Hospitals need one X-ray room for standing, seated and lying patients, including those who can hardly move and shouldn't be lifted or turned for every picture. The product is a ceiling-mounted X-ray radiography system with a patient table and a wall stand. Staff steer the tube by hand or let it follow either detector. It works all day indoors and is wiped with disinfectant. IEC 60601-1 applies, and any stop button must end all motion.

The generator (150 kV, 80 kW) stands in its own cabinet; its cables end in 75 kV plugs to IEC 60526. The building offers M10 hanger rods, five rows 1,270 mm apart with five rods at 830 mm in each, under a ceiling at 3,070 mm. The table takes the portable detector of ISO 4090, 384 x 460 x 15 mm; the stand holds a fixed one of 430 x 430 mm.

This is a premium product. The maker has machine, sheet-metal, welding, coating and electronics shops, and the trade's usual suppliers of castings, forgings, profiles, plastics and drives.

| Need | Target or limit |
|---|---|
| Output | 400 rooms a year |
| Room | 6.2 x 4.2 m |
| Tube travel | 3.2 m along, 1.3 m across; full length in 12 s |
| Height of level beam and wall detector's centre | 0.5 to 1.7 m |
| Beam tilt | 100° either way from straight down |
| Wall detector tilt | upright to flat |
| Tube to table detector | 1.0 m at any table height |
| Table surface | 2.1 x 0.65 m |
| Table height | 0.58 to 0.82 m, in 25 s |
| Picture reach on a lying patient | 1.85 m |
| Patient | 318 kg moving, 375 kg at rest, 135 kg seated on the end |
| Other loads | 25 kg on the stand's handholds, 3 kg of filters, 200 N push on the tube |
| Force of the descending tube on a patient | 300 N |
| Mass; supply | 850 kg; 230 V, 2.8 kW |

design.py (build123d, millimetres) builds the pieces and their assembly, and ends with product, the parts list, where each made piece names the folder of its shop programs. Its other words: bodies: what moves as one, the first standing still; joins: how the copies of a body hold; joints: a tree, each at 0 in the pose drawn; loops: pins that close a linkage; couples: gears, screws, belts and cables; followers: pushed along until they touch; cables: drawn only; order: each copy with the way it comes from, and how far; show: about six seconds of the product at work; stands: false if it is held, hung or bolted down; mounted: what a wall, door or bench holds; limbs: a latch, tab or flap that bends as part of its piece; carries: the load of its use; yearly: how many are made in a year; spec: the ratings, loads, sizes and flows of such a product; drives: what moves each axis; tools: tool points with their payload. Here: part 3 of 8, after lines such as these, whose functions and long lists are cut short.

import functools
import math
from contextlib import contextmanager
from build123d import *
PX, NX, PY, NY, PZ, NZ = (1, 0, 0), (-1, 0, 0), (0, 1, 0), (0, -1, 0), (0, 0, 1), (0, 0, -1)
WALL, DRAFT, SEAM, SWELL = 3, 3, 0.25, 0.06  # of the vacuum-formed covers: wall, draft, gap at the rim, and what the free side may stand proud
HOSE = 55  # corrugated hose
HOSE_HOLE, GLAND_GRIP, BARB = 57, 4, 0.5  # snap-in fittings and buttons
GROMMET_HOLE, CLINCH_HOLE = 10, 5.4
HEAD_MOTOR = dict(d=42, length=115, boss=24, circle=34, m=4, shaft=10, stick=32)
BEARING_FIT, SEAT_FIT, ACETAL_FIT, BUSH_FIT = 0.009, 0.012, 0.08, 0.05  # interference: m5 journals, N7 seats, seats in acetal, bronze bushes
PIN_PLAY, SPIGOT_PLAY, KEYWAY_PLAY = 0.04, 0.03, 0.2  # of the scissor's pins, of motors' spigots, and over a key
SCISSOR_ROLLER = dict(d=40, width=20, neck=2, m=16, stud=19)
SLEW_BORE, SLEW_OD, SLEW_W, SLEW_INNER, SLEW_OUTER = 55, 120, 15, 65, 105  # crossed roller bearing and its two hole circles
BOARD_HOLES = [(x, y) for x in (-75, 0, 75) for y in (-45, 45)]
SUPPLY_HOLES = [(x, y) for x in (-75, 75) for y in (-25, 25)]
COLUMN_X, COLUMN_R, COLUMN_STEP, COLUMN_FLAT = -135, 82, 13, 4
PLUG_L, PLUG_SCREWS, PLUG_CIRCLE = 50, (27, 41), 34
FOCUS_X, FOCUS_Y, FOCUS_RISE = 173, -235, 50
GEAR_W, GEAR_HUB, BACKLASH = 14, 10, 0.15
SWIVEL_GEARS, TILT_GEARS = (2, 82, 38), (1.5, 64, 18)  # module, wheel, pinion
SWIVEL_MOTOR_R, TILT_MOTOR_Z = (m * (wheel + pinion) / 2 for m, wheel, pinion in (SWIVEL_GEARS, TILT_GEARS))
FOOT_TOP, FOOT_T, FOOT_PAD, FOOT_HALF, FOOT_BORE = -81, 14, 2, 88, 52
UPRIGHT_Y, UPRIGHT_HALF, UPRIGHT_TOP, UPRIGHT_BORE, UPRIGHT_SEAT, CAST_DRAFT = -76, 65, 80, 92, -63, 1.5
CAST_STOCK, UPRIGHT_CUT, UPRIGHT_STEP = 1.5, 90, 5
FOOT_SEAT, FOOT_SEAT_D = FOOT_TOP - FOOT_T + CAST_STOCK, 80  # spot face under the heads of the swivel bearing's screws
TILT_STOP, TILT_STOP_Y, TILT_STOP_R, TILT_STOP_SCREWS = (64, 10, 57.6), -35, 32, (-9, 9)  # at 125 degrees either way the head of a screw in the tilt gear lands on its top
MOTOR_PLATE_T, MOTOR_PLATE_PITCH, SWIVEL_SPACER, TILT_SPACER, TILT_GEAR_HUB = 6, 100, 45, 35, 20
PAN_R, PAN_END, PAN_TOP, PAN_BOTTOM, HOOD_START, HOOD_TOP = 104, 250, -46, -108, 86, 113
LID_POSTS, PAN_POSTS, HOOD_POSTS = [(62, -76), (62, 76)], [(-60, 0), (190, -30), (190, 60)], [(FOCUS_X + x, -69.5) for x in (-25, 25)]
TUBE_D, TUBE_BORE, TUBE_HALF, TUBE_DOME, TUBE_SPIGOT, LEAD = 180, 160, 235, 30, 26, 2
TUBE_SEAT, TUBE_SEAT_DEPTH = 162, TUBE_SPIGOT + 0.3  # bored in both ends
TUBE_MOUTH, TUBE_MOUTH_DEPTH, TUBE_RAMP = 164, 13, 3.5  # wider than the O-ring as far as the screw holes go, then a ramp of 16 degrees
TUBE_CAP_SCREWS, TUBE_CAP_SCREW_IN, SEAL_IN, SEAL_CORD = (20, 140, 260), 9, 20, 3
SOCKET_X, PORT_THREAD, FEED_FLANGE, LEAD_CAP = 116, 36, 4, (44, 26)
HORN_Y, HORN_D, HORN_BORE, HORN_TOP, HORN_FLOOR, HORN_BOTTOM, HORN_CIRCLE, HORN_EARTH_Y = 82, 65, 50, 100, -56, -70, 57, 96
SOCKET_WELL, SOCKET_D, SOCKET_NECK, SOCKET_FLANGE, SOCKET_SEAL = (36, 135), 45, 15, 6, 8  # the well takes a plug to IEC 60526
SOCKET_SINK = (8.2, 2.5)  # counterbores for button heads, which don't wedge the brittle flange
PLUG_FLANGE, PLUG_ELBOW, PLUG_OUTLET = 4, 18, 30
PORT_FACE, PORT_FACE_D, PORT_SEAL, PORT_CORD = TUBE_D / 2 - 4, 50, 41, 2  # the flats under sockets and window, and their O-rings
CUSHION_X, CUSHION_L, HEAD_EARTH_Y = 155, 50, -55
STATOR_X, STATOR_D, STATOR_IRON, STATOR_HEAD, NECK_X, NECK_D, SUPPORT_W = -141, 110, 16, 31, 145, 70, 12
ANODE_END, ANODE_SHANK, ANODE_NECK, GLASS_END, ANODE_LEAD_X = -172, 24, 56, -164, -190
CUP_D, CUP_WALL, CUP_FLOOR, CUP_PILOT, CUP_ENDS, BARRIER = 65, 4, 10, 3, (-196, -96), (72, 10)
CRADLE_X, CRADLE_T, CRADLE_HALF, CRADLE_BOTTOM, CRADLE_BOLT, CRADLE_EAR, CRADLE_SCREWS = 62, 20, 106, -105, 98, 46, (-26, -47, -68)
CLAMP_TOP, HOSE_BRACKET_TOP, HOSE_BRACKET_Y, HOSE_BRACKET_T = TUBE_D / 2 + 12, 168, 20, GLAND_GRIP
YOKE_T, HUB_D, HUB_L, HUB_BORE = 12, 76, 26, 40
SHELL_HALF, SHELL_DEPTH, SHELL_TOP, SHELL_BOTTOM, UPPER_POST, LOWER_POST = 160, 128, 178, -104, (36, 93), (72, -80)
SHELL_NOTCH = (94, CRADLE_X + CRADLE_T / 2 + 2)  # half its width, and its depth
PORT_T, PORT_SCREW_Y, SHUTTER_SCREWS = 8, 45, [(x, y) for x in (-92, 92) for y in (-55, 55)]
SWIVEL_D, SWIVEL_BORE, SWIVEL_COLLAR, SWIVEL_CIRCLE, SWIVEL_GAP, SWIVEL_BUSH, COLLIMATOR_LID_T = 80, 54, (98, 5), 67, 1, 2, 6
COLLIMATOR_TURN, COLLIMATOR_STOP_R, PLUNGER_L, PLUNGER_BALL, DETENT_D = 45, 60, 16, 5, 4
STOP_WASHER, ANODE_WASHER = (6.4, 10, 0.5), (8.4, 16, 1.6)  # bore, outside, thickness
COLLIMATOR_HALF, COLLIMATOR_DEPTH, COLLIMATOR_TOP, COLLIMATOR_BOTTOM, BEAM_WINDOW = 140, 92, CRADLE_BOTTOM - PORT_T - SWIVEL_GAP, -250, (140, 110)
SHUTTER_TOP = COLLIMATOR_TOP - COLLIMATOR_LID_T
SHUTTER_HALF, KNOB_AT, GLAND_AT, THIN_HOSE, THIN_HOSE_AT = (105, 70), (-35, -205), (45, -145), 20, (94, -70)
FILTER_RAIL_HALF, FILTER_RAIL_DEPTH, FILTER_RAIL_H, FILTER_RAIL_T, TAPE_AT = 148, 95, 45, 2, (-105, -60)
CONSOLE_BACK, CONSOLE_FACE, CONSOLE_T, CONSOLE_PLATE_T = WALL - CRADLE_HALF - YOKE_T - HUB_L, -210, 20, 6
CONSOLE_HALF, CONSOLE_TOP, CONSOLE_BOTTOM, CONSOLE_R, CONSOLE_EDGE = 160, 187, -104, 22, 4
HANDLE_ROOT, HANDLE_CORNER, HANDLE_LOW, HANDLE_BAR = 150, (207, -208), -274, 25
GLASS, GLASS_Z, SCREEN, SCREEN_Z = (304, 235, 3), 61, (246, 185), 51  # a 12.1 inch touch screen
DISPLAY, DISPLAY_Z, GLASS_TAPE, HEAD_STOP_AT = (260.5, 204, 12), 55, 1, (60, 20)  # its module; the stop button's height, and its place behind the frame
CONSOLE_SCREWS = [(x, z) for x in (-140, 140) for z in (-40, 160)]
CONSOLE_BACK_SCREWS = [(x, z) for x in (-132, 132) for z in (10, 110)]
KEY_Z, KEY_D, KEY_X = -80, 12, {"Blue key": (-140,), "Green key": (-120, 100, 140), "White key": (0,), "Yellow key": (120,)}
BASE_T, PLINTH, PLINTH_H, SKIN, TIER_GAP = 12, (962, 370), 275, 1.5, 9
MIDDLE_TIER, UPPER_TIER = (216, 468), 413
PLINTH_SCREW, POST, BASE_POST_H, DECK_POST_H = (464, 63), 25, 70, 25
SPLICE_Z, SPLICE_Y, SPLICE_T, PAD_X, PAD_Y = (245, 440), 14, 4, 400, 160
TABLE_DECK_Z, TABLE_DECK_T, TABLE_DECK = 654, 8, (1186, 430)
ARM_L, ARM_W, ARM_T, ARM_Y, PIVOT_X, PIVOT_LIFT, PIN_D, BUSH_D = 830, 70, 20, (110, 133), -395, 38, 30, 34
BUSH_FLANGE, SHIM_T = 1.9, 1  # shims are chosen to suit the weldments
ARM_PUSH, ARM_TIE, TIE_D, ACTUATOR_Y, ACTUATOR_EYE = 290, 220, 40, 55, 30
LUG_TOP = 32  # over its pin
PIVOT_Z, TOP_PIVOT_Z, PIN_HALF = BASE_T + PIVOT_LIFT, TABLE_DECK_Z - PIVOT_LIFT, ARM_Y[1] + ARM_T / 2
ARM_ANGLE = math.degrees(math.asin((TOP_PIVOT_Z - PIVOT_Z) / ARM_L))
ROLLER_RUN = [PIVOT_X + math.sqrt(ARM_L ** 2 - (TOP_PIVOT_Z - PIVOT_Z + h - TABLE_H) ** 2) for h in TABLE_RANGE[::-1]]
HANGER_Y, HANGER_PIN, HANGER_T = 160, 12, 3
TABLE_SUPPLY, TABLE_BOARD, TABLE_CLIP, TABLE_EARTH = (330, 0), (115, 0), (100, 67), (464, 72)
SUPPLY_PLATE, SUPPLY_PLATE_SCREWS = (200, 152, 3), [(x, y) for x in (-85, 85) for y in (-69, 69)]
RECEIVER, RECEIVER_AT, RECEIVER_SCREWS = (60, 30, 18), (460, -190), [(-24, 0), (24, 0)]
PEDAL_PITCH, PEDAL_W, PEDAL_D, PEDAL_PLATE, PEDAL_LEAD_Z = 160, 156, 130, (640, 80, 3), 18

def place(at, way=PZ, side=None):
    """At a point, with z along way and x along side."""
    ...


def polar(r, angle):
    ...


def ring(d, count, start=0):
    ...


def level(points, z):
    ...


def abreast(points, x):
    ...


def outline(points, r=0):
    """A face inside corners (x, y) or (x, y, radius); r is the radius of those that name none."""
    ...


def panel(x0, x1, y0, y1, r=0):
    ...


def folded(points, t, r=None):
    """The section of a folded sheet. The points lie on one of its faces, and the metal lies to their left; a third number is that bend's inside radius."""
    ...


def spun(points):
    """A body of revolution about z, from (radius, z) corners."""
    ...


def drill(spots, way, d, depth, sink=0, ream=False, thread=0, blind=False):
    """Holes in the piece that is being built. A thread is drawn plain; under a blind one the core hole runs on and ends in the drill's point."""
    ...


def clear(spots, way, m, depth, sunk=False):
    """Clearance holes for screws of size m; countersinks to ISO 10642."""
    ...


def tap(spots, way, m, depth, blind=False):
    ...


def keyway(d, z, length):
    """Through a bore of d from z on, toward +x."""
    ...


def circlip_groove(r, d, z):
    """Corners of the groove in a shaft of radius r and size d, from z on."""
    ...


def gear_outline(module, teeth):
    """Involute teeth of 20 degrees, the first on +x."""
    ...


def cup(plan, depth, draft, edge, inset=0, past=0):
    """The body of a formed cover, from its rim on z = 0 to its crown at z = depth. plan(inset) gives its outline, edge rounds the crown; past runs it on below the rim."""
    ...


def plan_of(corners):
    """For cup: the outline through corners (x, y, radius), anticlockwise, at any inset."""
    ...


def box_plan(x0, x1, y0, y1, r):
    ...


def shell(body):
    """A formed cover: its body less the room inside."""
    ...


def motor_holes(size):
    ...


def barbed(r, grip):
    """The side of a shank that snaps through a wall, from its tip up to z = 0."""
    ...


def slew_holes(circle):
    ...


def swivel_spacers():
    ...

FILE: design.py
def tilt_spacers():
    return [(FOCUS_X + side * MOTOR_PLATE_PITCH / 2, UPRIGHT_SEAT, TILT_MOTOR_Z) for side in (-1, 1)]


def l_block_casting(stock=0):
    """The shape in the sand, which parts at the foot's top; stock lies on the upright's two faces."""
    left, right, rise = FOCUS_X - UPRIGHT_HALF, FOCUS_X + UPRIGHT_HALF, UPRIGHT_TOP - FOOT_TOP
    lean, rib = rise * math.tan(math.radians(CAST_DRAFT)), right - 10
    with BuildPart() as casting:
        with BuildSketch(Plane.XY.offset(FOOT_TOP)):
            add(outline([(-72, -FOOT_HALF, 70), (right + 4, -FOOT_HALF, 8), (right + 4, FOOT_HALF, 30), (-72, FOOT_HALF, 70)]))
        extrude(amount=-FOOT_T, taper=2 * CAST_DRAFT)
        for z, less in ((FOOT_TOP, 0), (UPRIGHT_TOP, lean)):
            with BuildSketch(Plane.XY.offset(z)):
                add(panel(left - lean + less, right - less, UPRIGHT_Y - stock - lean + less, UPRIGHT_SEAT + stock + lean - less))
        loft(ruled=True)
        for z, end, half in ((FOOT_TOP, 30, 6), (-5, UPRIGHT_SEAT + 7, 3.5)):  # rib
            with BuildSketch(Plane.XY.offset(z)):
                add(panel(rib - half, rib + half, UPRIGHT_SEAT - 2 - half / 2, end))
        loft(ruled=True)
        fillet([edge for edge in casting.edges() if abs(edge.center().X - rib) < 6.5 and abs(edge.center().Y - UPRIGHT_SEAT - stock - 3) < 2 and -60 < edge.center().Z < -20], 2)
        with Locations((0, 0, FOOT_TOP)):
            Cone(42, 41.5, FOOT_PAD + stock, align=(Align.CENTER, Align.CENTER, Align.MIN))
        top = casting.faces().filter_by(Plane.XY).filter_by_position(Axis.Z, FOOT_TOP - 0.1, FOOT_TOP + 0.1)[0]
        fillet([edge for wire in top.inner_wires() for edge in wire.edges()], 2)
    return casting.part


def make_l_block():
    with BuildPart() as block:
        add(l_block_casting(CAST_STOCK))
        with BuildSketch(Plane.XZ.offset(-UPRIGHT_Y)):  # machined face for the tilt bearing
            add(panel(FOCUS_X - UPRIGHT_CUT, FOCUS_X + UPRIGHT_CUT, FOOT_TOP - 30, UPRIGHT_TOP + 10))
        extrude(amount=20, mode=Mode.SUBTRACT)
        with BuildSketch(Plane.XZ.offset(-UPRIGHT_SEAT)):  # machined face for screws and spacers
            add(panel(FOCUS_X - UPRIGHT_CUT, FOCUS_X + UPRIGHT_CUT, UPRIGHT_STEP, UPRIGHT_TOP + 10))
        extrude(amount=-20, mode=Mode.SUBTRACT)
        with Locations((0, 0, FOOT_TOP + FOOT_PAD)):
            Cylinder(45, 5, align=(Align.CENTER, Align.CENTER, Align.MIN), mode=Mode.SUBTRACT)
        with Locations((0, 0, FOOT_SEAT)):
            Cylinder(FOOT_SEAT_D / 2, 5, align=(Align.CENTER, Align.CENTER, Align.MAX), mode=Mode.SUBTRACT)
        drill([(0, 0, FOOT_TOP + FOOT_PAD)], NZ, FOOT_BORE, FOOT_T + FOOT_PAD)
        drill([(FOCUS_X, UPRIGHT_Y, 0)], PY, UPRIGHT_BORE, 22)
        clear(level(slew_holes(SLEW_INNER), FOOT_SEAT), PZ, 5, FOOT_TOP + FOOT_PAD - FOOT_SEAT)
        clear(tilt_ring_screws(True), NY, 5, UPRIGHT_SEAT - UPRIGHT_Y)
        clear(tilt_ring_screws(False), NY, 5, UPRIGHT_SEAT + 5 - UPRIGHT_Y, sunk=True)
        tap(swivel_spacers(), NZ, 6, FOOT_T)
        tap(tilt_spacers(), NY, 6, UPRIGHT_SEAT - UPRIGHT_Y)
        clear(level(tilt_stop_screws(), FOOT_TOP), NZ, 5, FOOT_T)
        tap(level(LID_POSTS + PAN_POSTS, FOOT_TOP), NZ, 4, FOOT_T)
        tap(level(HOOD_POSTS, UPRIGHT_TOP), NZ, 4, 8, blind=True)
    return block.part


def tilt_ring_screws(upper):
    """Four on the machined face, and two countersunk below it."""
    return [(FOCUS_X + x, UPRIGHT_SEAT + 5 * (not upper), z) for x, z in slew_holes(SLEW_OUTER) if (z > 0 if upper else z < -30)]


def tilt_stop_screws():
    return [(FOCUS_X + x, TILT_STOP_Y) for x in TILT_STOP_SCREWS]


def make_tilt_stop():
    """Stands on the L-block's foot behind the tilt gear, and ends the tilt either way."""
    with BuildPart() as stop:
        Box(*TILT_STOP, align=(Align.CENTER, Align.CENTER, Align.MIN))
        tap([(x, 0, 0) for x in TILT_STOP_SCREWS], PZ, 5, 14, blind=True)
    return stop.part


def make_swivel_gear():
    """Stands still on the column; the bearing's outer ring hangs under it."""
    module, teeth, _ = SWIVEL_GEARS
    with BuildPart() as gear:
        with BuildSketch():
            add(gear_outline(module, teeth))
        extrude(amount=GEAR_W)
        Cylinder(45.5, 1, align=(Align.CENTER, Align.CENTER, Align.MIN), mode=Mode.SUBTRACT)  # clears the inner ring
        drill([(0, 0, 0)], PZ, 16, GEAR_W)
        clear(level(ring(PLUG_CIRCLE, 4, 45), 0), PZ, 8, GEAR_W)
        clear(level(slew_holes(SLEW_OUTER), GEAR_W), NZ, 5, GEAR_W, sunk=True)
    return gear.part


def make_tilt_gear():
    module, teeth, _ = TILT_GEARS
    with BuildPart() as gear:
        Cylinder(HUB_D / 2, TILT_GEAR_HUB, align=(Align.CENTER, Align.CENTER, Align.MIN))
        with BuildSketch(Plane.XY.offset(TILT_GEAR_HUB)):
            add(gear_outline(module, teeth))
        extrude(amount=GEAR_W)
        fillet([edge for edge in gear.edges().filter_by_position(Axis.Z, TILT_GEAR_HUB - 0.1, TILT_GEAR_HUB + 0.1) if edge.is_closed], 1)  # the hub's root
        drill([(0, 0, 0)], PZ, HUB_BORE, TILT_GEAR_HUB + GEAR_W)
        clear(level(slew_holes(SLEW_INNER)[::2], TILT_GEAR_HUB + GEAR_W), NZ, 5, TILT_GEAR_HUB + GEAR_W, sunk=True)
        tap([(0, -TILT_STOP_R, TILT_GEAR_HUB + GEAR_W)], NZ, 6, 19, blind=True)  # for the screw that meets the tilt stop
    return gear.part


def pinion(module, teeth):
    """Hub from z = 0, teeth above it."""
    with BuildPart() as gear:
        Cylinder(11, GEAR_HUB, align=(Align.CENTER, Align.CENTER, Align.MIN))
        with BuildSketch(Plane.XY.offset(GEAR_HUB)):
            add(gear_outline(module, teeth))
        extrude(amount=GEAR_W)
        drill([(0, 0, 0)], PZ, HEAD_MOTOR["shaft"], GEAR_HUB + GEAR_W, ream=True)
        keyway(HEAD_MOTOR["shaft"], 0, GEAR_HUB + GEAR_W)
        tap([(0, 11, GEAR_HUB / 2)], NY, 4, 8)
    return gear.part


def make_swivel_pinion():
    return pinion(SWIVEL_GEARS[0], SWIVEL_GEARS[2])


def make_tilt_pinion():
    return pinion(TILT_GEARS[0], TILT_GEARS[2])


def make_motor_plate():
    half = MOTOR_PLATE_PITCH / 2
    with BuildPart() as plate:
        with BuildSketch():
            add(outline([(-half - 9, -8, 5), (0, -26, 60), (half + 9, -8, 5), (half + 9, 8, 5), (0, 26, 60), (-half - 9, 8, 5)]))
        extrude(amount=MOTOR_PLATE_T)
        drill([(0, 0, 0)], PZ, HEAD_MOTOR["boss"] + SPIGOT_PLAY, MOTOR_PLATE_T, ream=True)
        clear(level(motor_holes(HEAD_MOTOR), 0), PZ, 4, MOTOR_PLATE_T, sunk=True)
        clear([(-half, 0, 0), (half, 0, 0)], PZ, 6, MOTOR_PLATE_T)
    return plate.part


@functools.cache
def pan_body(inset=0, past=0):
    """z runs down from the rim."""
    return cup(plan_of([(-PAN_R, -PAN_R, PAN_R - 2), (PAN_END, -PAN_R, 26), (PAN_END, PAN_R, 26), (-PAN_R, PAN_R, PAN_R - 2)]), PAN_TOP - PAN_BOTTOM, DRAFT, 12, inset, past)


def make_arm_pan():
    with BuildPart() as pan:
        add(shell(pan_body))
        clear([(x, -y, PAN_TOP - PAN_BOTTOM) for x, y in PAN_POSTS], NZ, 4, WALL)
    return pan.part


def make_arm_lid():
    with BuildPart() as lid:
        with BuildSketch():
            add(outline([(-PAN_R, -PAN_R, PAN_R - 2), (HOOD_START - 0.5, -PAN_R, 2), (HOOD_START - 0.5, PAN_R, 2), (-PAN_R, PAN_R, PAN_R - 2)]))
            Circle(COLUMN_R - 3 * COLUMN_STEP + 1.5, mode=Mode.SUBTRACT)
        extrude(amount=WALL)
        clear(level(LID_POSTS, 0), PZ, 4, WALL)
    return lid.part


@functools.cache
def hood_body(inset=0, past=0):
    return cup(box_plan(HOOD_START, PAN_END, -PAN_R, PAN_R, 26), HOOD_TOP - PAN_TOP, DRAFT, 18, inset, past)


def make_arm_hood():
    with BuildPart() as hood:
        add(shell(hood_body))
        drill([(FOCUS_X, -PAN_R, -PAN_TOP)], PY, HUB_D + 4, 10)
        clear(level(HOOD_POSTS, HOOD_TOP - PAN_TOP), NZ, 4, WALL)
    return hood.part


# ======================================================================= tube head

def make_head_hub():
    with BuildPart() as hub:
        with BuildSketch(Plane.XZ):
            add(outline([(HUB_BORE / 2, 0), (HUB_D / 2 - 0.5, 0), (HUB_D / 2, 0.5), (HUB_D / 2, HUB_L - 0.5), (HUB_D / 2 - 0.5, HUB_L), (HUB_BORE / 2, HUB_L)]))
        revolve(axis=Axis.Z)
        clear(level(slew_holes(SLEW_INNER), 0), PZ, 5, HUB_L)
    return hub.part


def make_force_sensor():
    """Carries the console, and tells the drives how the hand pushes and turns the handle."""
    r = HUB_D / 2
    with BuildPart() as sensor:
        add(spun([(HUB_BORE / 2, 0), (r, 0), (r, HUB_L / 2 - 0.5), (r - 1, HUB_L / 2), (r, HUB_L / 2 + 0.5), (r, HUB_L), (HUB_BORE / 2, HUB_L)]))
        for z, way in ((0, PZ), (HUB_L, NZ)):
            drill(level(slew_holes(SLEW_INNER), z), way, 5, 11)
    return sensor.part


def yoke_screws(side):
    """y and z of the screws that go through a cradle into the edge of the yoke plate on that side."""
    return [(side * (CRADLE_HALF + YOKE_T / 2), z) for z in CRADLE_SCREWS]


def make_yoke_plate():
    """Its face toward the tube lies on z = 0, and y points up."""
    half = CRADLE_X - CRADLE_T / 2
    with BuildPart() as plate:
        with BuildSketch():
            add(outline([(-half, -78, 2), (half, -78, 2), (half, 46, 40), (-half, 46, 40)]))
        extrude(amount=YOKE_T)
        drill([(0, 0, 0)], PZ, HUB_BORE, YOKE_T)
        clear(level(slew_holes(SLEW_INNER), 0), PZ, 5, YOKE_T, sunk=True)
        for side, way in ((-1, PX), (1, NX)):
            tap([(side * half, z, YOKE_T / 2) for z in CRADLE_SCREWS], way, 6, 18, blind=True)
    return plate.part


def make_tube_cradle():
    half, (y, z) = CRADLE_HALF + YOKE_T, LOWER_POST
    with BuildPart() as cradle:
        with BuildSketch(Plane.YZ):
            add(outline([(-half, 0), (-half, -78, 5), (38 - half, CRADLE_BOTTOM, 5), (half - 38, CRADLE_BOTTOM, 5), (half, -78, 5), (half, 0)]))
            Circle(TUBE_D / 2, mode=Mode.SUBTRACT)
        extrude(amount=CRADLE_T / 2, both=True)
        for side in (-1, 1):
            clear(abreast(yoke_screws(side), -CRADLE_T / 2), PX, 6, CRADLE_T)
            tap([(0, side * CRADLE_BOLT, 0)], NZ, 6, 17, blind=True)
            tap([(0, side * PORT_SCREW_Y, CRADLE_BOTTOM)], PZ, 6, 14, blind=True)
            tap([(-CRADLE_T / 2, side * y, z)], PX, 4, CRADLE_T)
    return cradle.part


def make_tube_clamp():
    half, (y, z), top = CRADLE_HALF, UPPER_POST, CLAMP_TOP
    with BuildPart() as clamp:
        with BuildSketch(Plane.YZ):
            add(outline([(-half, 1), (half, 1), (half, CRADLE_EAR, 1), (half - 18, CRADLE_EAR, 4.5), (half - 18, top, 25), (18 - half, top, 25), (18 - half, CRADLE_EAR, 4.5), (-half, CRADLE_EAR, 1)]))
            Circle(TUBE_D / 2, mode=Mode.SUBTRACT)
        extrude(amount=CRADLE_T / 2, both=True)
        for side in (-1, 1):
            clear([(0, side * CRADLE_BOLT, CRADLE_EAR)], NZ, 6, CRADLE_EAR - 1)
            tap([(-CRADLE_T / 2, side * y, z)], PX, 4, CRADLE_T)
            tap([(0, side * HOSE_BRACKET_Y, top)], NZ, 5, 9, blind=True)
        tap([(0, HEAD_EARTH_Y, top)], NZ, 4, 9, blind=True)
    return clamp.part

def hose_bracket_screws():
    return [(a * CRADLE_X, b * HOSE_BRACKET_Y) for a in (-1, 1) for b in (-1, 1)]


def make_hose_bracket():
    """Bridges the two clamps and holds the hose's end, so that no pull reaches the plugs."""
    foot, leg, t = CRADLE_X + CRADLE_T / 2, CRADLE_X - 14, HOSE_BRACKET_T
    with BuildPart() as bracket:
        with BuildSketch(Plane.XZ):
            add(folded([(-foot, CLAMP_TOP), (-leg, CLAMP_TOP), (-leg, HOSE_BRACKET_TOP - t), (leg, HOSE_BRACKET_TOP - t), (leg, CLAMP_TOP), (foot, CLAMP_TOP)], t))
        extrude(amount=38, both=True)
        drill([(0, 0, HOSE_BRACKET_TOP)], NZ, HOSE_HOLE, t)
        clear(level(hose_bracket_screws(), CLAMP_TOP), PZ, 5, t)
    return bracket.part


def tube_cap_screws(end):
    """Spot and way of the screws that hold the cap at one end."""
    return [((end * (TUBE_HALF - TUBE_CAP_SCREW_IN), end * y * TUBE_D / 2, z * TUBE_D / 2), (0, -end * y, -z)) for y, z in (polar(1, turn) for turn in TUBE_CAP_SCREWS)]


def tube_ports():
    """The flats of the stator's feed-through and of the beam's window, with z outward."""
    return [Pos(-SOCKET_X, 0, PORT_FACE), place((0, 0, -PORT_FACE), NZ)]


def horn_window(side):
    """The opening from the housing into a horn, in x and z."""
    x, r = side * SOCKET_X, HORN_BORE / 2 + 0.2
    return outline([(x - r, HORN_FLOOR - 2, 8.5), (x + r, HORN_FLOOR - 2, 8.5), (x + r, 71, r - 0.2), (x - r, 71, r - 0.2)])


def tube_seat():
    """Radius and depth of the corners of the bore in each end, from its mouth in."""
    return [(TUBE_MOUTH / 2 + 0.5, 0), (TUBE_MOUTH / 2, -0.5), (TUBE_MOUTH / 2, -TUBE_MOUTH_DEPTH), (TUBE_SEAT / 2, -TUBE_MOUTH_DEPTH - TUBE_RAMP), (TUBE_SEAT / 2, -TUBE_SEAT_DEPTH)]


def make_tube_housing():
    """It is filled with insulating oil, which isn't drawn"""
    wall = (TUBE_D - TUBE_BORE) / 2
    with BuildPart() as housing:
        with BuildSketch(Plane.YZ):
            Circle(TUBE_D / 2)
            Circle(TUBE_BORE / 2, mode=Mode.SUBTRACT)
        extrude(amount=TUBE_HALF, both=True)
        with Locations(place((TUBE_HALF, 0, 0), PX), place((-TUBE_HALF, 0, 0), NX)):
            add(spun([(0, 0), *tube_seat(), (0, -TUBE_SEAT_DEPTH)]), mode=Mode.SUBTRACT)
        for side in (-1, 1):
            extrude(Plane.XZ.offset(HORN_BORE / 2 + 0.5 - HORN_Y) * horn_window(side), amount=-HORN_BORE, mode=Mode.SUBTRACT)
        for spot, way in tube_cap_screws(-1) + tube_cap_screws(1):
            clear([spot], way, 4, wall + 1, sunk=True)
        for port in tube_ports():  # M36 x 1.5
            with Locations(port):
                Cylinder(PORT_FACE_D / 2, wall, align=(Align.CENTER, Align.CENTER, Align.MIN), mode=Mode.SUBTRACT)
            drill([tuple(port.position)], tuple(-Plane(port).z_dir), PORT_THREAD, wall, thread=1.5)
    return housing.part


def make_tube_horn():
    """Holds a high-voltage socket in the oil; it is welded on all round its saddle. Its origin lies on the tube's axis."""
    with BuildPart() as horn:
        with BuildSketch(Plane.XY.offset(HORN_BOTTOM)), Locations((0, HORN_Y)):
            Circle(HORN_D / 2)
        extrude(amount=HORN_TOP - HORN_BOTTOM)
        Cylinder(TUBE_D / 2, 2 * HORN_D, rotation=(0, 90, 0), mode=Mode.SUBTRACT)
        with Locations((0, HORN_Y, 0)):
            add(spun([(0, HORN_FLOOR), (HORN_BORE / 2, HORN_FLOOR), (HORN_BORE / 2, HORN_TOP - 0.6), (HORN_BORE / 2 + 0.6, HORN_TOP), (0, HORN_TOP)]), mode=Mode.SUBTRACT)
        tap([(x, HORN_Y + y, HORN_TOP) for x, y in ring(HORN_CIRCLE, 6, 30)], NZ, 4, 11, blind=True)
        tap([(0, HORN_EARTH_Y, HORN_BOTTOM)], PZ, 4, 8, blind=True)
    return horn.part


def make_tube_cap():
    """z runs outward from the housing's end."""
    r, neck, fit, floor = TUBE_D / 2, TUBE_MOUTH / 2 - 0.1, TUBE_SEAT / 2 - 0.1, TUBE_SEAT / 2 - 0.8 * SEAL_CORD
    with BuildPart() as cap:
        with BuildSketch(Plane.XZ):
            add(outline([(0, -TUBE_SPIGOT), (fit - 1, -TUBE_SPIGOT), (fit, 1 - TUBE_SPIGOT), (fit, -SEAL_IN - 2), (floor, -SEAL_IN - 2), (floor, 2 - SEAL_IN), (fit, 2 - SEAL_IN),
                         (fit, -TUBE_MOUTH_DEPTH - 1), (neck, -TUBE_MOUTH_DEPTH), (neck, 0), (r, 0),
                         (r, TUBE_DOME - 10, 14), (40, TUBE_DOME, 120), (0, TUBE_DOME)]))
        revolve(axis=Axis.Z)
        for turn in TUBE_CAP_SCREWS:
            tap([(*polar(neck, turn), -TUBE_CAP_SCREW_IN)], (*polar(-1, turn), 0), 4, 13.5, blind=True)
    return cap.part


def make_tube_seal():
    with BuildPart() as seal:
        Torus(TUBE_SEAT / 2 - 0.3 * SEAL_CORD, SEAL_CORD / 2)
    return seal.part


def make_port_seal():
    with BuildPart() as seal:
        Torus(PORT_SEAL / 2, PORT_CORD / 2)
    return seal.part


def seal_groove():
    """Corners of the O-ring's groove under a flange on z = 0; it squeezes the cord by a fifth."""
    inner, outer = (PORT_SEAL / 2 + side * 0.65 * PORT_CORD for side in (-1, 1))
    return [(inner, 0), (inner, 0.8 * PORT_CORD), (outer, 0.8 * PORT_CORD), (outer, 0)]


def make_oil_cushion():
    """A sealed rubber cushion of 450 cm3 round the cathode's neck; hot oil takes 150 of them."""
    with BuildPart() as cushion:
        with BuildSketch(Plane.XZ):
            add(panel(NECK_D / 2 + 3, TUBE_BORE / 2 - LEAD - 0.05, 0, CUSHION_L, 6))
        revolve(axis=Axis.Z, revolution_arc=220)
    return cushion.part


def make_lead_liner():
    with BuildPart() as liner:
        with BuildSketch(Plane.YZ):
            Circle(TUBE_BORE / 2 - 0.05)
            Circle(TUBE_BORE / 2 - LEAD, mode=Mode.SUBTRACT)
        extrude(amount=TUBE_HALF - TUBE_SPIGOT - 0.5, both=True)
        with Locations(*[(side * SOCKET_X, HORN_Y, HORN_FLOOR) for side in (-1, 1)]):  # the horns' liners close these
            Cylinder(HORN_BORE / 2, TUBE_D, align=(Align.CENTER, Align.CENTER, Align.MIN), mode=Mode.SUBTRACT)
        drill([(-SOCKET_X, 0, TUBE_D / 2)], NZ, 8, 20)  # the stator's wires; the lead cap covers it
        drill([(0, 0, -TUBE_D / 2)], PZ, PORT_THREAD + 2, 20)
    return liner.part


def make_horn_liner():
    """A lead cup, open only toward the insert and under the socket's flange, which the focus can't see."""
    r = HORN_BORE / 2 - 0.05
    with BuildPart() as liner:
        with Locations((0, HORN_Y, 0)):
            add(spun([(0, HORN_FLOOR), (r, HORN_FLOOR), (r, HORN_TOP - SOCKET_NECK - 0.5), (r - LEAD, HORN_TOP - SOCKET_NECK - 0.5), (r - LEAD, HORN_FLOOR + LEAD), (0, HORN_FLOOR + LEAD)]))
        Cylinder(TUBE_BORE / 2 - LEAD, 2 * HORN_D, rotation=(0, 90, 0), mode=Mode.SUBTRACT)
    return liner.part


def make_lead_cap():
    """Covers the stator's feed-through; the cable leaves on the side toward the focus, where no ray does."""
    r, h = LEAD_CAP[0] / 2, LEAD_CAP[1]
    with BuildPart() as cap:
        add(spun([(r - LEAD, 0), (r, 0), (r, h, 4), (0, h), (0, h - LEAD), (r - LEAD, h - LEAD, 2)]))
        drill([(r, 0, 15)], NX, 8, 2 * LEAD)
    return cap.part


def make_port_shield():
    """A lead collar round the beam, from the housing down to the collimator's flange."""
    with BuildPart() as shield:
        with BuildSketch(Plane.XY.offset(CRADLE_BOTTOM + SWIVEL_BUSH + SWIVEL_COLLAR[1])):
            Circle(SWIVEL_BORE / 2 + LEAD)
            Circle(SWIVEL_BORE / 2, mode=Mode.SUBTRACT)
        extrude(amount=-TUBE_D / 2 - 0.5 - CRADLE_BOTTOM - SWIVEL_BUSH - SWIVEL_COLLAR[1])
    return shield.part


def insert_support(bore):
    r = TUBE_BORE / 2 - LEAD - 0.1
    with BuildPart() as support:
        with BuildSketch():
            Circle(r)
            Circle(bore / 2 + 0.1, mode=Mode.SUBTRACT)
            with PolarLocations((r + bore / 2) / 2, 6):
                Circle((r - bore / 2) / 4, mode=Mode.SUBTRACT)  # the oil passes here
        extrude(amount=SUPPORT_W)
    return support.part


def make_stator_support():
    return insert_support(STATOR_D)


def make_neck_support():
    return insert_support(NECK_D)


def make_anode_support():
    return insert_support(CUP_D)


def make_anode_cup():
    """The anode's shank is piloted in its floor and screwed to it, which locates the focus. One end sleeves the glass inside the stator, and the other the screw's head. z is the tube's x."""
    r, bore, pilot, (low, high) = CUP_D / 2, CUP_D / 2 - CUP_WALL, (ANODE_SHANK + PIN_PLAY) / 2, CUP_ENDS
    back, front = ANODE_END - CUP_FLOOR, ANODE_END + CUP_PILOT
    with BuildPart() as cup_:
        with BuildSketch(Plane.XZ):
            add(outline([(0, back), (bore, back), (bore, low), (r - 0.5, low), (r, low + 0.5), (r, high), (bore + 1, high), (bore, high - 1), (bore, front),
                         (pilot + 0.5, front), (pilot, front - 0.5), (pilot, ANODE_END), (0, ANODE_END)]))
        revolve(axis=Axis.Z)
        clear([(0, 0, back)], PZ, 8, CUP_FLOOR)
        drill([(0, 0, back)], PZ, ANODE_WASHER[1] + 0.4, ANODE_WASHER[2])  # the washer lies flush in here
        drill([(0, -r, ANODE_LEAD_X)], PY, 5, CUP_WALL + 0.5)  # for the anode's lead; the oil passes here too
    return cup_.part


def make_end_barrier():
    """Stands between an end of the insert and the lead."""
    with BuildPart() as disc:
        with BuildSketch():
            Circle(BARRIER[0] / 2)
        extrude(amount=BARRIER[1])
    return disc.part


def make_tube_stator():
    """Laminations between two winding heads."""
    r, bore, iron, head = STATOR_D / 2, CUP_D / 2 + 0.1, STATOR_IRON, STATOR_HEAD
    with BuildPart() as stator:
        add(spun([(bore, -iron), (bore + 3, -iron), (bore + 3, -head, 6), (r - 5, -head, 6), (r - 5, -iron), (r, -iron), (r, iron), (r - 5, iron), (r - 5, head, 6), (bore + 3, head, 6), (bore + 3, iron), (bore, iron)]))
    return stator.part


def make_insert_glass():
    """z runs from the anode's neck to the cathode's."""
    neck, r = NECK_D / 2, ANODE_NECK / 2
    with BuildPart() as glass:
        add(spun([(8, GLASS_END), (r, GLASS_END, 8), (r, -88, 15), (66, -58, 30), (66, 58, 30), (neck, 92, 15), (neck, 180, 8), (8, 180),
                  (8, 177), (neck - 3, 177, 5), (neck - 3, 91, 18), (63, 57, 27), (63, -56.5, 27), (r - 3, -86.5, 18), (r - 3, GLASS_END + 3, 5), (8, GLASS_END + 3)]))
    return glass.part


def make_insert_anode():
    r = ANODE_SHANK / 2
    with BuildPart() as anode:  # shank, rotor and bevelled disc
        add(spun([(0, ANODE_END), (r, ANODE_END), (r, GLASS_END), (8, GLASS_END), (8, GLASS_END + 3), (r, GLASS_END + 3), (r, GLASS_END + 6), (21, GLASS_END + 6), (21, -95), (7, -85), (7, -16), (50, -16), (50, -5), (28, 0), (0, 0)]))
        drill([(0, 0, ANODE_END)], PZ, 8, 18)
    return anode.part


def make_insert_cathode():
    with BuildPart() as cathode:
        add(spun([(0, 40), (24, 40), (24, 48), (8, 52), (8, 173), (12, 173), (12, 177), (8, 177), (8, 180), (12, 180), (12, 193), (0, 193)]))
        with Locations((0, -32, 30)):
            Box(20, 26, 26)  # focusing cup
    return cathode.part


def make_hv_socket():
    """Three-pin 75 kV receptacle, IEC 60526; its flange stands on z = 0."""
    (well, deep), neck, r = SOCKET_WELL, HORN_BORE / 2 - 0.1, SOCKET_D / 2
    floor, groove = SOCKET_FLANGE - deep, HORN_BORE / 2 - 0.8 * PORT_CORD
    with BuildPart() as socket:
        add(spun([(0, floor - 6), (r - 1, floor - 6, 6), (r, -SOCKET_NECK), (neck - 0.5, -SOCKET_NECK), (neck, 1 - SOCKET_NECK), (neck, -SOCKET_SEAL - 1.35), (groove, -SOCKET_SEAL - 1.35), (groove, 1.35 - SOCKET_SEAL),
                  (neck, 1.35 - SOCKET_SEAL), (neck, 0), (HORN_D / 2 + 1, 0), (HORN_D / 2 + 1, SOCKET_FLANGE), (well / 2 + 1, SOCKET_FLANGE), (well / 2, SOCKET_FLANGE - 1), (well / 2, floor), (0, floor)]))
        drill(level(ring(HORN_CIRCLE, 3, 90), SOCKET_FLANGE), NZ, *SOCKET_SINK)
        clear(level(ring(HORN_CIRCLE, 6, 30), SOCKET_FLANGE), NZ, 4, SOCKET_FLANGE)
    return socket.part


def make_socket_seal():
    with BuildPart() as seal:
        Torus(HORN_BORE / 2 - 0.3 * PORT_CORD, PORT_CORD / 2)
    return seal.part


def make_hv_plug():
    """The cable's angled end; its flange stands on z = 0, and the cable leaves along +x."""
    r, deep = SOCKET_WELL[0] / 2 - 0.15, SOCKET_WELL[1] - 0.5
    with BuildPart() as plug:
        add(spun([(0, -deep), (r, -deep, 3), (r, 0), (HORN_D / 2 + 1, 0), (HORN_D / 2 + 1, PLUG_FLANGE), (r, PLUG_FLANGE), (r, PLUG_ELBOW + 13, 8), (0, PLUG_ELBOW + 13)]))
        with BuildSketch(Plane.YZ), Locations((0, PLUG_ELBOW)):
            Circle(10)
        extrude(amount=PLUG_OUTLET)
        clear(level(ring(HORN_CIRCLE, 6, 30), 0), PZ, 4, PLUG_FLANGE)
    return plug.part


def make_feed_through():
    with BuildPart() as bush:
        add(spun([(0, -5.5), (PORT_THREAD / 2, -5.5), (PORT_THREAD / 2, 0), *seal_groove(), (24, 0), (24, FEED_FLANGE), (0, FEED_FLANGE)]))
        with BuildSketch(Plane.XY.offset(FEED_FLANGE)):
            RegularPolygon(12, 6, major_radius=False)
        extrude(amount=8)
    return bush.part


def make_beam_window():
    with BuildPart() as window:
        add(spun([(0, -11), (PORT_THREAD / 2, -11), (PORT_THREAD / 2, 0), *seal_groove(), (24, 0), (24, 6), (18, 6), (13, -10.3), (0, -10.3)]))
    return window.part


@functools.cache
def tube_cover_body(inset=0, past=0):
    """z runs along the tube, and y points up."""
    return cup(plan_of([(-SHELL_DEPTH, SHELL_BOTTOM, 28), (SHELL_DEPTH, SHELL_BOTTOM, 28), (SHELL_DEPTH, SHELL_TOP, 85), (-SHELL_DEPTH, SHELL_TOP, 85)]), SHELL_HALF, DRAFT, 10, inset, past)


def shell_posts():
    return [(side * y, z) for side in (-1, 1) for y, z in (LOWER_POST, UPPER_POST)]


def make_tube_cover():
    with BuildPart() as cover:
        add(shell(tube_cover_body))
        drill([(0, 0, SHELL_HALF)], NZ, TUBE_D + 3, 2 * WALL)
        for side, way in ((-1, PX), (1, NX)):
            drill([(side * SHELL_DEPTH, 0, 0)], way, HUB_D + 4, 6)
        drill([(0, SHELL_TOP, 0)], NY, HOSE + 9, 8)  # the hose's fitting stands in it
        with BuildSketch(Plane.XZ.offset(-SHELL_BOTTOM - 10)):  # the cradles come out here
            add(panel(-SHELL_NOTCH[0], SHELL_NOTCH[0], -20, SHELL_NOTCH[1]))
        extrude(amount=20, mode=Mode.SUBTRACT)
        clear(level(shell_posts(), SHELL_HALF), NZ, 4, WALL)
        drill([(*THIN_HOSE_AT, SHELL_HALF)], NZ, THIN_HOSE + 1, WALL)
    return cover.part


def port_screws():
    return [(a * CRADLE_X, b * PORT_SCREW_Y) for a in (-1, 1) for b in (-1, 1)]


def make_port_plate():
    with BuildPart() as plate:
        with BuildSketch():
            RectangleRounded(2 * COLLIMATOR_HALF - 16, 2 * COLLIMATOR_DEPTH - 16, 20)
            SlotArc(Edge.make_three_point_arc(*[polar(COLLIMATOR_STOP_R, 90 + k * COLLIMATOR_TURN) for k in (-1, 0, 1)]), 10.4, mode=Mode.SUBTRACT)  # its ends stop the collimator
        extrude(amount=PORT_T)
        drill([(0, 0, 0)], PZ, SWIVEL_D + 2 * SWIVEL_BUSH + 0.2, PORT_T)
        clear(level(port_screws(), 0), PZ, 6, PORT_T, sunk=True)
        tap([(0, -COLLIMATOR_STOP_R, 0)], PZ, 8, PORT_T)
    return plate.part


def make_collimator_flange():
    """The collimator hangs by its collar; its foot stands on z = 0."""
    r, bore, neck, (collar, t) = SWIVEL_D / 2 - 0.05, SWIVEL_BORE / 2, SWIVEL_GAP + PORT_T + SWIVEL_BUSH, SWIVEL_COLLAR
    with BuildPart() as flange:
        with BuildSketch(Plane.XZ):
            add(outline([(bore, 0), (r - 0.5, 0), (r, 0.5), (r, neck), (collar / 2, neck), (collar / 2, neck + t - 0.5), (collar / 2 - 0.5, neck + t), (bore, neck + t)]))
        revolve(axis=Axis.Z)
        clear(level(ring(SWIVEL_CIRCLE, 6), neck + t), NZ, 4, neck + t, sunk=True)
    return flange.part


def make_collimator_bush():
    """Its flange stands on z = 0."""
    r, t = SWIVEL_D / 2, SWIVEL_BUSH
    with BuildPart() as bush:
        add(spun([(r, -PORT_T), (r + t - 0.5, -PORT_T), (r + t, 0.5 - PORT_T), (r + t, 0), (SWIVEL_COLLAR[0] / 2, 0), (SWIVEL_COLLAR[0] / 2, t), (r, t)]))
    return bush.part


def make_collimator_lid():
    with BuildPart() as lid:
        with BuildSketch():
            RectangleRounded(2 * (COLLIMATOR_HALF - WALL - 1), 2 * (COLLIMATOR_DEPTH - WALL - 1), 23)
        extrude(amount=COLLIMATOR_LID_T)
        drill([(0, 0, 0)], PZ, SWIVEL_BORE, COLLIMATOR_LID_T)
        tap(level(ring(SWIVEL_CIRCLE, 6), 0), PZ, 4, COLLIMATOR_LID_T)
        clear(level(SHUTTER_SCREWS, COLLIMATOR_LID_T), NZ, 5, COLLIMATOR_LID_T, sunk=True)
        tap([(0, COLLIMATOR_STOP_R, 0)], PZ, 6, COLLIMATOR_LID_T)
        drill([(0, -COLLIMATOR_STOP_R, 0)], PZ, DETENT_D, COLLIMATOR_LID_T)  # the ball drops in when the field is square
    return lid.part


def make_plunger_case():
    r = PLUNGER_BALL / 2 + 0.05
    with BuildPart() as case:
        add(spun([(r, 0), (4, 0), (4, PLUNGER_L), (0, PLUNGER_L), (0, 5), (r, 5)]))
        with BuildSketch(Plane.XY.offset(PLUNGER_L)):
            RegularPolygon(2, 6, major_radius=False)
        extrude(amount=-3, mode=Mode.SUBTRACT)
    return case.part


def make_plunger_ball():
    with BuildPart() as ball:
        Sphere(PLUNGER_BALL / 2)
    return ball.part


def make_shutter_unit():
    """Frame, two pairs of lead blades, mirror and field lamp; its top lies on z = 0."""
    (x, y), height, (wide, deep) = SHUTTER_HALF, SHUTTER_TOP - COLLIMATOR_BOTTOM - WALL, BEAM_WINDOW
    with BuildPart() as unit:
        Box(2 * x, 2 * y, height, align=(Align.CENTER, Align.CENTER, Align.MAX))
        with Locations((0, 0, -6)):
            Box(wide + 20, deep + 14, height, align=(Align.CENTER, Align.CENTER, Align.MAX), mode=Mode.SUBTRACT)
        Cylinder(27, 20, mode=Mode.SUBTRACT)
        with Locations((-58, 0, 22 - height), (58, 0, 22 - height)):
            Box(46, deep + 16, 3)
        with Locations((0, -46, 12 - height), (0, 46, 12 - height)):
            Box(wide + 22, 34, 3)
        with Locations(Pos(0, 0, -48) * Rot(0, 45, 0)):
            Box(80, deep + 16, 1.5)
        with Locations(Pos(-70, 0, -48) * Rot(0, 90, 0)):
            Cylinder(12, 24)
        drill(level(SHUTTER_SCREWS, 0), NZ, 5, 12)
        drill(level(SHUTTER_SCREWS, -height), PZ, 4, 12)
        for side, way in ((-1, PX), (1, NX)):
            drill([(side * x, KNOB_AT[0], KNOB_AT[1] - SHUTTER_TOP)], way, 6, 12)
    return unit.part


def make_shutter_knob():
    reach = COLLIMATOR_HALF - SHUTTER_HALF[0]
    with BuildPart() as knob:
        add(spun([(0, -10), (3.03, -10), (3.03, reach - 1.5), (14, reach - 1.5), (13, reach + 10, 3), (0, reach + 10)]))
    return knob.part


@functools.cache
def collimator_body(inset=0, past=0):
    """z runs down from the rim."""
    return cup(box_plan(-COLLIMATOR_HALF, COLLIMATOR_HALF, -COLLIMATOR_DEPTH, COLLIMATOR_DEPTH, 26), COLLIMATOR_TOP - COLLIMATOR_BOTTOM, DRAFT, 10, inset, past)


def on_draft(half, y, z):
    """Just outside a formed cover's side, whose rim lies at x = half; z is outward."""
    side, lean = math.copysign(1, half), math.radians(DRAFT)
    out = Vector(side * math.cos(lean), 0, math.sin(lean))
    return place(Vector(half - side * z * math.tan(lean), y, z) + out * SEAM, tuple(out))


def collimator_gland():
    return on_draft(COLLIMATOR_HALF, -GLAND_AT[0], COLLIMATOR_TOP - GLAND_AT[1])


def make_collimator_cover():
    height = COLLIMATOR_TOP - COLLIMATOR_BOTTOM
    with BuildPart() as cover:
        add(shell(collimator_body))
        with BuildSketch(Plane.XY.offset(height)):
            RectangleRounded(*BEAM_WINDOW, 8)
        extrude(amount=-WALL, mode=Mode.SUBTRACT)
        clear(level(SHUTTER_SCREWS, height), NZ, 4, WALL)
        for side, way in ((-1, PX), (1, NX)):
            drill([(side * COLLIMATOR_HALF, -KNOB_AT[0], COLLIMATOR_TOP - KNOB_AT[1])], way, 8, 10)
        drill([collimator_gland().position], tuple(-Plane(collimator_gland()).z_dir), THIN_HOSE + 2, 2 * WALL)
    return cover.part


def make_filter_rail():
    """The channel under the collimator that takes the dose meter and filters; its top lies on z = 0."""
    y, z = FILTER_RAIL_DEPTH, -FILTER_RAIL_H
    with BuildPart() as rail:
        with BuildSketch(Plane.YZ):
            add(folded([(y - 16, z), (y, z), (y, 0), (-y, 0), (-y, z), (16 - y, z)], FILTER_RAIL_T))
        extrude(amount=FILTER_RAIL_HALF, both=True)
        with BuildSketch():
            RectangleRounded(*BEAM_WINDOW, 8)
        extrude(amount=-FILTER_RAIL_T, mode=Mode.SUBTRACT)
        clear(level(SHUTTER_SCREWS, 0), NZ, 4, FILTER_RAIL_T)
        clear([(0, side * (y - 9), z) for side in (-1, 1)], PZ, 4, FILTER_RAIL_T)
    return rail.part


def make_dose_meter():
    """It lies on the rail's lips, on z = 0, and holds the tape that measures the focus distance."""
    y = FILTER_RAIL_DEPTH - FILTER_RAIL_T - 2.2
    with BuildPart() as meter:
        with BuildSketch():
            RectangleRounded(2 * FILTER_RAIL_HALF - 6, 2 * y, 4)
        extrude(amount=FILTER_RAIL_H - 10)
        with BuildSketch():
            RectangleRounded(BEAM_WINDOW[0] + 30, BEAM_WINDOW[1] + 30, 10)
        extrude(amount=-9)
        with BuildSketch(Plane.XY.offset(-9)):
            RectangleRounded(*BEAM_WINDOW, 8)
        extrude(amount=12, mode=Mode.SUBTRACT)
        with Locations(TAPE_AT):
            add(spun([(0, -34), (6, -34, 2), (7, -20, 2), (2, -16), (2, 0), (0, 0)]))
        drill([(0, side * (FILTER_RAIL_DEPTH - 9), 0) for side in (-1, 1)], PZ, 4, 10)
    return meter.part


@functools.cache
def console_body(inset=0, past=0):
    """z runs back from the frame, and y points up."""
    return cup(box_plan(2 - CONSOLE_HALF, CONSOLE_HALF - 2, CONSOLE_BOTTOM + 2, CONSOLE_TOP - 2, CONSOLE_R), CONSOLE_BACK - CONSOLE_FACE - CONSOLE_T, DRAFT, 10, inset, past)


def head_stop_place():
    return on_draft(CONSOLE_HALF - 2, *HEAD_STOP_AT)


def make_console_back():
    depth = CONSOLE_BACK - CONSOLE_FACE - CONSOLE_T
    with BuildPart() as back:
        add(shell(console_body))
        drill([(0, 0, depth)], NZ, HUB_D + 2, WALL)
        clear(level(CONSOLE_BACK_SCREWS + CONSOLE_SCREWS, depth), NZ, 4, WALL)
        drill([head_stop_place().position], tuple(-Plane(head_stop_place()).z_dir), 16, 2 * WALL)  # 16 mm panel hole
    return back.part


def make_console_plate():
    with BuildPart() as plate:
        with BuildSketch():
            add(panel(-145.5, 145.5, -50, 169, 10))
            for side in (-1, 1):
                add(panel(side * 55, side * 120, -25, 145, 12), mode=Mode.SUBTRACT)
            add(panel(-35, 35, 60, 145, 12), mode=Mode.SUBTRACT)
        extrude(amount=CONSOLE_PLATE_T)
        drill([(0, 0, 0)], PZ, HUB_BORE, CONSOLE_PLATE_T)
        clear(level(slew_holes(SLEW_INNER), 0), PZ, 5, CONSOLE_PLATE_T)
        clear(level(CONSOLE_SCREWS, 0), PZ, 4, CONSOLE_PLATE_T)
        tap(level(CONSOLE_BACK_SCREWS, 0), PZ, 4, CONSOLE_PLATE_T)
    return plate.part


def handle_corners(inset=0):
    """The right half of the handle's loop, from its root to the middle of its bow."""
    (x, z), bow = HANDLE_CORNER, 330
    drop = math.degrees(math.asin((x - 25) / bow))
    apex = HANDLE_LOW - bow * (1 / math.cos(math.radians(drop)) - 1)
    return [(HANDLE_ROOT - 1.1 * inset, CONSOLE_BOTTOM, 8), (x + 8 - 1.62 * inset, apex + (x + 8) * math.tan(math.radians(drop)) + 0.13 * inset, 22 - 0.55 * inset), (0, apex + inset / math.cos(math.radians(drop)), bow - 20 - inset)]


def make_console_frame():
    """Bezel and handle in one; its face lies on z = 0, and y points up."""
    mirrored = lambda half: half + [(-x, y, r) for x, y, r in half[::-1] if x]
    with BuildPart() as frame:
        with BuildSketch():
            add(outline(mirrored([(CONSOLE_HALF, CONSOLE_TOP, CONSOLE_R + 2), (CONSOLE_HALF, CONSOLE_BOTTOM - 12, 30), *handle_corners()[1:]])))
            add(outline(mirrored(handle_corners(HANDLE_BAR))), mode=Mode.SUBTRACT)
        extrude(amount=-CONSOLE_T)
        fillet(frame.faces().filter_by(Plane.XY).edges(), CONSOLE_EDGE)
        with BuildSketch(), Locations((0, GLASS_Z)):
            RectangleRounded(GLASS[0] + 2, GLASS[1] + 2, 17)
        extrude(amount=-GLASS[2], mode=Mode.SUBTRACT)
        with BuildSketch(), Locations((0, DISPLAY_Z)):
            RectangleRounded(DISPLAY[0] + 4, DISPLAY[1] + 4, 5)
        extrude(amount=-CONSOLE_T, mode=Mode.SUBTRACT)
        tap(level(CONSOLE_SCREWS, -CONSOLE_T), PZ, 4, 12.5, blind=True)
        drill([(x, KEY_Z, 0) for row in KEY_X.values() for x in row], NZ, KEY_D, CONSOLE_T)
    return frame.part


def make_cover_glass():
    with BuildPart() as glass:
        with BuildSketch():
            RectangleRounded(*GLASS[:2], 16)
        extrude(amount=GLASS_TAPE - GLASS[2])
    return glass.part


def make_glass_tape():
    """Bonds the glass to the frame and to the display's rim."""
    with BuildPart() as tape:
        with BuildSketch():
            RectangleRounded(*GLASS[:2], 16)
            with Locations((0, SCREEN_Z - GLASS_Z)):
                Rectangle(*SCREEN, mode=Mode.SUBTRACT)
        extrude(amount=GLASS_TAPE)
    return tape.part


def make_display():
    with BuildPart() as display:
        Box(*DISPLAY, align=(Align.CENTER, Align.CENTER, Align.MAX))
    return display.part


def make_key():
    with BuildPart() as key:
        add(spun([(0, -CONSOLE_T - 3), *barbed(KEY_D / 2 - 0.1, CONSOLE_T), (7.5, 0), (7.5, 2, 1.2), (0, 2)]))
    return key.part


# ======================================================================= table

def tier_size(k):
    """Half length and half depth of the pedestal's cover k, from the plinth up."""
    return PLINTH[0] / 2 + k * TIER_GAP, PLINTH[1] / 2 + k * TIER_GAP


def table_supply_holes():
    return [(TABLE_SUPPLY[0] + x, TABLE_SUPPLY[1] + y) for x, y in SUPPLY_PLATE_SCREWS]


def make_supply_plate():
    """The supply lifts out with it, from above."""
    with BuildPart() as plate:
        with BuildSketch():
            RectangleRounded(*SUPPLY_PLATE[:2], 5)
        extrude(amount=SUPPLY_PLATE[2])
        clear(level(SUPPLY_HOLES, 0), PZ, 4, SUPPLY_PLATE[2], sunk=True)
        clear(level(SUPPLY_PLATE_SCREWS, 0), PZ, 4, SUPPLY_PLATE[2])
    return plate.part


def make_receiver():
    length, width, height = RECEIVER
    with BuildPart() as case:
        Box(length, width, 3, align=(Align.CENTER, Align.CENTER, Align.MIN))
        Box(length - 22, width, height, align=(Align.CENTER, Align.CENTER, Align.MIN))
        clear(level(RECEIVER_SCREWS, 0), PZ, 4, 3)
    return case.part


def table_board_holes():
    return [(TABLE_BOARD[0] + x, TABLE_BOARD[1] + y) for x, y in BOARD_HOLES]


def make_table_base():
    x, y = (half - SKIN - 0.5 for half in tier_size(0))
    with BuildPart() as base:
        with BuildSketch():
            RectangleRounded(2 * x, 2 * y, 6)
            add(panel(-300, 20, -85, 85, 30), mode=Mode.SUBTRACT)  # the floor's conduit comes up here
        extrude(amount=BASE_T)
        drill([(a * 300, b * 163, 0) for a in (-1, 1) for b in (-1, 1)], PZ, 14, BASE_T)  # M12 floor anchors
        tap(level(table_supply_holes(), 0), PZ, 4, BASE_T)
        tap(level(table_board_holes(), 0), PZ, 3, BASE_T)
        tap(level([TABLE_CLIP, TABLE_EARTH], 0), PZ, 4, BASE_T)
    return base.part


def post(height, screw):
    with BuildPart() as block:
        Box(POST, POST, height, align=(Align.CENTER, Align.MIN, Align.MIN))
        tap([(0, 0, screw)], PY, 4, 12, blind=True)
    return block.part


def make_base_post():
    return post(BASE_POST_H, PLINTH_SCREW[1] - BASE_T)


def make_deck_post():
    return post(DECK_POST_H, DECK_POST_H / 2)


def make_pivot_lug():
    """Its origin lies on the pivot, and its foot toward -z."""
    with BuildPart() as lug:
        with BuildSketch(Plane.XZ):
            add(outline([(-48, -PIVOT_LIFT), (48, -PIVOT_LIFT), (24, LUG_TOP, 25), (-24, LUG_TOP, 25)]))
        extrude(amount=ARM_T / 2, both=True)
        drill([(0, -ARM_T / 2, 0)], PY, PIN_D, ARM_T, ream=True)
        tap([(0, 0, LUG_TOP)], NZ, 6, LUG_TOP - PIN_D / 2 + 1)
    return lug.part


def make_roller_track():
    """The ends of its slot stop the lift."""
    (start, end), r = ROLLER_RUN, SCISSOR_ROLLER["d"] / 2
    with BuildPart() as track:
        with BuildSketch(Plane.XZ):
            add(outline([(start - 40, -PIVOT_LIFT), (end + 40, -PIVOT_LIFT), (end + 40, r + 15, 20), (start - 40, r + 15, 20)]))
            with Locations(((start + end) / 2, 0.1)):
                SlotCenterToCenter(end - start + 0.4, 2 * r + 0.2, mode=Mode.SUBTRACT)
        extrude(amount=ARM_T / 2, both=True)
    return track.part


def scissor_arm(bores):
    """x runs from its pivot to its roller; bores: where, and how wide."""
    with BuildPart() as arm:
        with BuildSketch(Plane.XZ), Locations((ARM_L / 2, 0)):
            SlotCenterToCenter(ARM_L, ARM_W)
        extrude(amount=ARM_T / 2, both=True)
        for x, d in bores:
            drill([(x, -ARM_T / 2, 0)], PY, d, ARM_T, ream=True)
            if d == PIN_D:
                tap([(x, 0, ARM_W / 2)], NZ, 6, (ARM_W - PIN_D) / 2 + 1)
        tap([(ARM_L, -ARM_T / 2, 0)], PY, SCISSOR_ROLLER["m"], ARM_T)
    return arm.part


def make_inner_arm():
    return scissor_arm([(0, BUSH_D), (ARM_PUSH, PIN_D), (ARM_L / 2, PIN_D)])


def make_outer_arm():
    return scissor_arm([(0, BUSH_D), (ARM_L / 2, BUSH_D)])


def steel_tube(d, wall, length):
    with BuildPart() as tube:
        with BuildSketch(Plane.XZ):
            Circle(d / 2)
            Circle(d / 2 - wall, mode=Mode.SUBTRACT)
        extrude(amount=length / 2, both=True)
    return tube.part


def make_inner_arm_tie():
    return steel_tube(TIE_D, 4, 2 * ARM_Y[0] - ARM_T)


def make_outer_arm_tie():
    return steel_tube(TIE_D, 4, 2 * ARM_Y[1] - ARM_T)


def make_middle_spacer():
    return steel_tube(35, 2, 2 * ACTUATOR_Y - ACTUATOR_EYE - 0.4)


def make_side_spacer():
    return steel_tube(35, 2, ARM_Y[0] - ARM_T / 2 - ACTUATOR_Y - ACTUATOR_EYE / 2 - 0.4)


def scissor_pin(half, stub=0):
    """A circlip at each end holds it, just outside half."""
    r, s, tip = (PIN_D - PIN_PLAY) / 2, HANGER_PIN / 2, half + 5
    end = circlip_groove(r, PIN_D, half + 0.2) + [(r, tip - 1), (r - 1, tip)] + ([(s, tip), (s, stub - 0.5), (s - 0.5, stub), (0, stub)] if stub else [(0, tip)])
    with BuildPart() as pin:
        with BuildSketch(Plane.XZ):
            add(outline(end + [(x, -z) for x, z in end[::-1]]))
        revolve(axis=Axis.Z)
    return pin.part


def make_pivot_pin():
    return scissor_pin(PIN_HALF)


def make_push_pin():
    return scissor_pin(ARM_Y[0] + ARM_T / 2)


def make_centre_pin():
    return scissor_pin(PIN_HALF, HANGER_Y + HANGER_T + 5)


def make_arm_bush():
    """Its flange stands on z = 0."""
    r = (BUSH_D + BUSH_FIT) / 2
    with BuildPart() as bush:
        add(spun([(PIN_D / 2 + 0.02, -ARM_T), (r - 0.5, -ARM_T), (r, 1 - ARM_T), (r, 0), (21, 0), (21, BUSH_FLANGE), (PIN_D / 2 + 0.02, BUSH_FLANGE)]))
    return bush.part


def actuator_ends():
    """x and z of the two eyes."""
    x, z = polar(ARM_PUSH, -ARM_ANGLE)
    return (PIVOT_X, PIVOT_Z), (PIVOT_X + x, TOP_PIVOT_Z + z)


def actuator_eye(x):
    with Locations(Pos(x, 0, 0) * Rot(90, 0, 0)):
        Cylinder(25, ACTUATOR_EYE)
        Cylinder(PIN_D / 2 + 0.08, ACTUATOR_EYE, mode=Mode.SUBTRACT)


def make_actuator_case():
    """Gear case, motor and outer tube along x, from the eye."""
    with BuildPart() as case:
        with BuildSketch(Plane.YZ.offset(45)), Locations((0, 32)):
            SlotCenterToCenter(64, 64, rotation=90)
        extrude(amount=45)
        with Locations(Rot(0, 90, 0)):
            add(spun([(0, 17), (14, 17), (14, 45), (27, 45), (27, 285), (18.05, 285), (18.05, 80), (0, 80)]))
            with Locations((-64, 0, 90)):
                Cylinder(30, 125, align=(Align.CENTER, Align.CENTER, Align.MIN))
        with Locations(Pos(80, 0, 0) * Rot(0, 90, 0)):
            Cylinder(18.05, 20, align=(Align.CENTER, Align.CENTER, Align.MIN), mode=Mode.SUBTRACT)
        actuator_eye(0)
    return case.part


def make_actuator_rod():
    with BuildPart() as rod:
        with Locations(Rot(0, -90, 0)):
            add(spun([(0, 17), (14, 17), (14, 32), (18, 32), (18, 235), (0, 235)]))
        actuator_eye(0)
    return rod.part


def tier_half(k, low, high):
    """The front half of cover k, between two heights of the room."""
    x, y = tier_size(k)
    with BuildPart() as half:
        with BuildSketch(Plane.XY.offset(low)):
            add(folded([(-x, -0.5), (-x, -y), (x, -y), (x, -0.5)], SKIN, 3))
        extrude(amount=high - low)
    return half.part

def make_plinth_half():
    with BuildPart() as half:
        add(tier_half(0, 2, PLINTH_H))
        clear([(side * PLINTH_SCREW[0], -tier_size(0)[1], PLINTH_SCREW[1]) for side in (-1, 1)], PY, 4, SKIN)
        drill([(0, -tier_size(0)[1], PEDAL_LEAD_Z)], PY, GROMMET_HOLE, SKIN)  # for the pedals' lead
    return half.part


def make_middle_tier_half():
    with BuildPart() as half:
        add(tier_half(1, *MIDDLE_TIER))
        clear([(-tier_size(1)[0], -SPLICE_Y, z) for z in SPLICE_Z], PX, 4, SKIN)
    return half.part


def make_upper_tier_half():
    with BuildPart() as half:
        add(tier_half(2, UPPER_TIER, TABLE_DECK_Z))
        clear([(side * PLINTH_SCREW[0], -tier_size(2)[1], TABLE_DECK_Z - DECK_POST_H / 2) for side in (-1, 1)], PY, 4, SKIN)
    return half.part


def make_tier_splice():
    """Welded into one half of the middle cover, screwed to the other."""
    with BuildPart() as splice:
        with BuildSketch(Plane.YZ):
            add(panel(-25, 25, MIDDLE_TIER[0] + 15, MIDDLE_TIER[1] - 15, 2))
        extrude(amount=-SPLICE_T)
        tap([(0, SPLICE_Y, z) for z in SPLICE_Z], NX, 4, SPLICE_T)
    return splice.part


def make_tier_hanger():
    """The middle cover rides on the scissor's centre pin by this slot."""
    start, end = [(PIVOT_X + x) / 2 for x in ROLLER_RUN]
    top, pin = MIDDLE_TIER[1] - 2, (PIVOT_Z + TOP_PIVOT_Z) / 2
    with BuildPart() as hanger:
        with BuildSketch(Plane.YZ):
            add(folded([(SKIN - tier_size(1)[1], top), (-HANGER_Y, top), (-HANGER_Y, pin - 20)][::-1], HANGER_T))
        extrude(amount=20 - start, both=True)
        with BuildSketch(Plane.XZ.offset(HANGER_Y)), Locations((0, pin - 0.2)):
            SlotCenterToCenter(-2 * start + 2, HANGER_PIN + 0.4)
        extrude(amount=HANGER_T, mode=Mode.SUBTRACT)
    return hanger.part
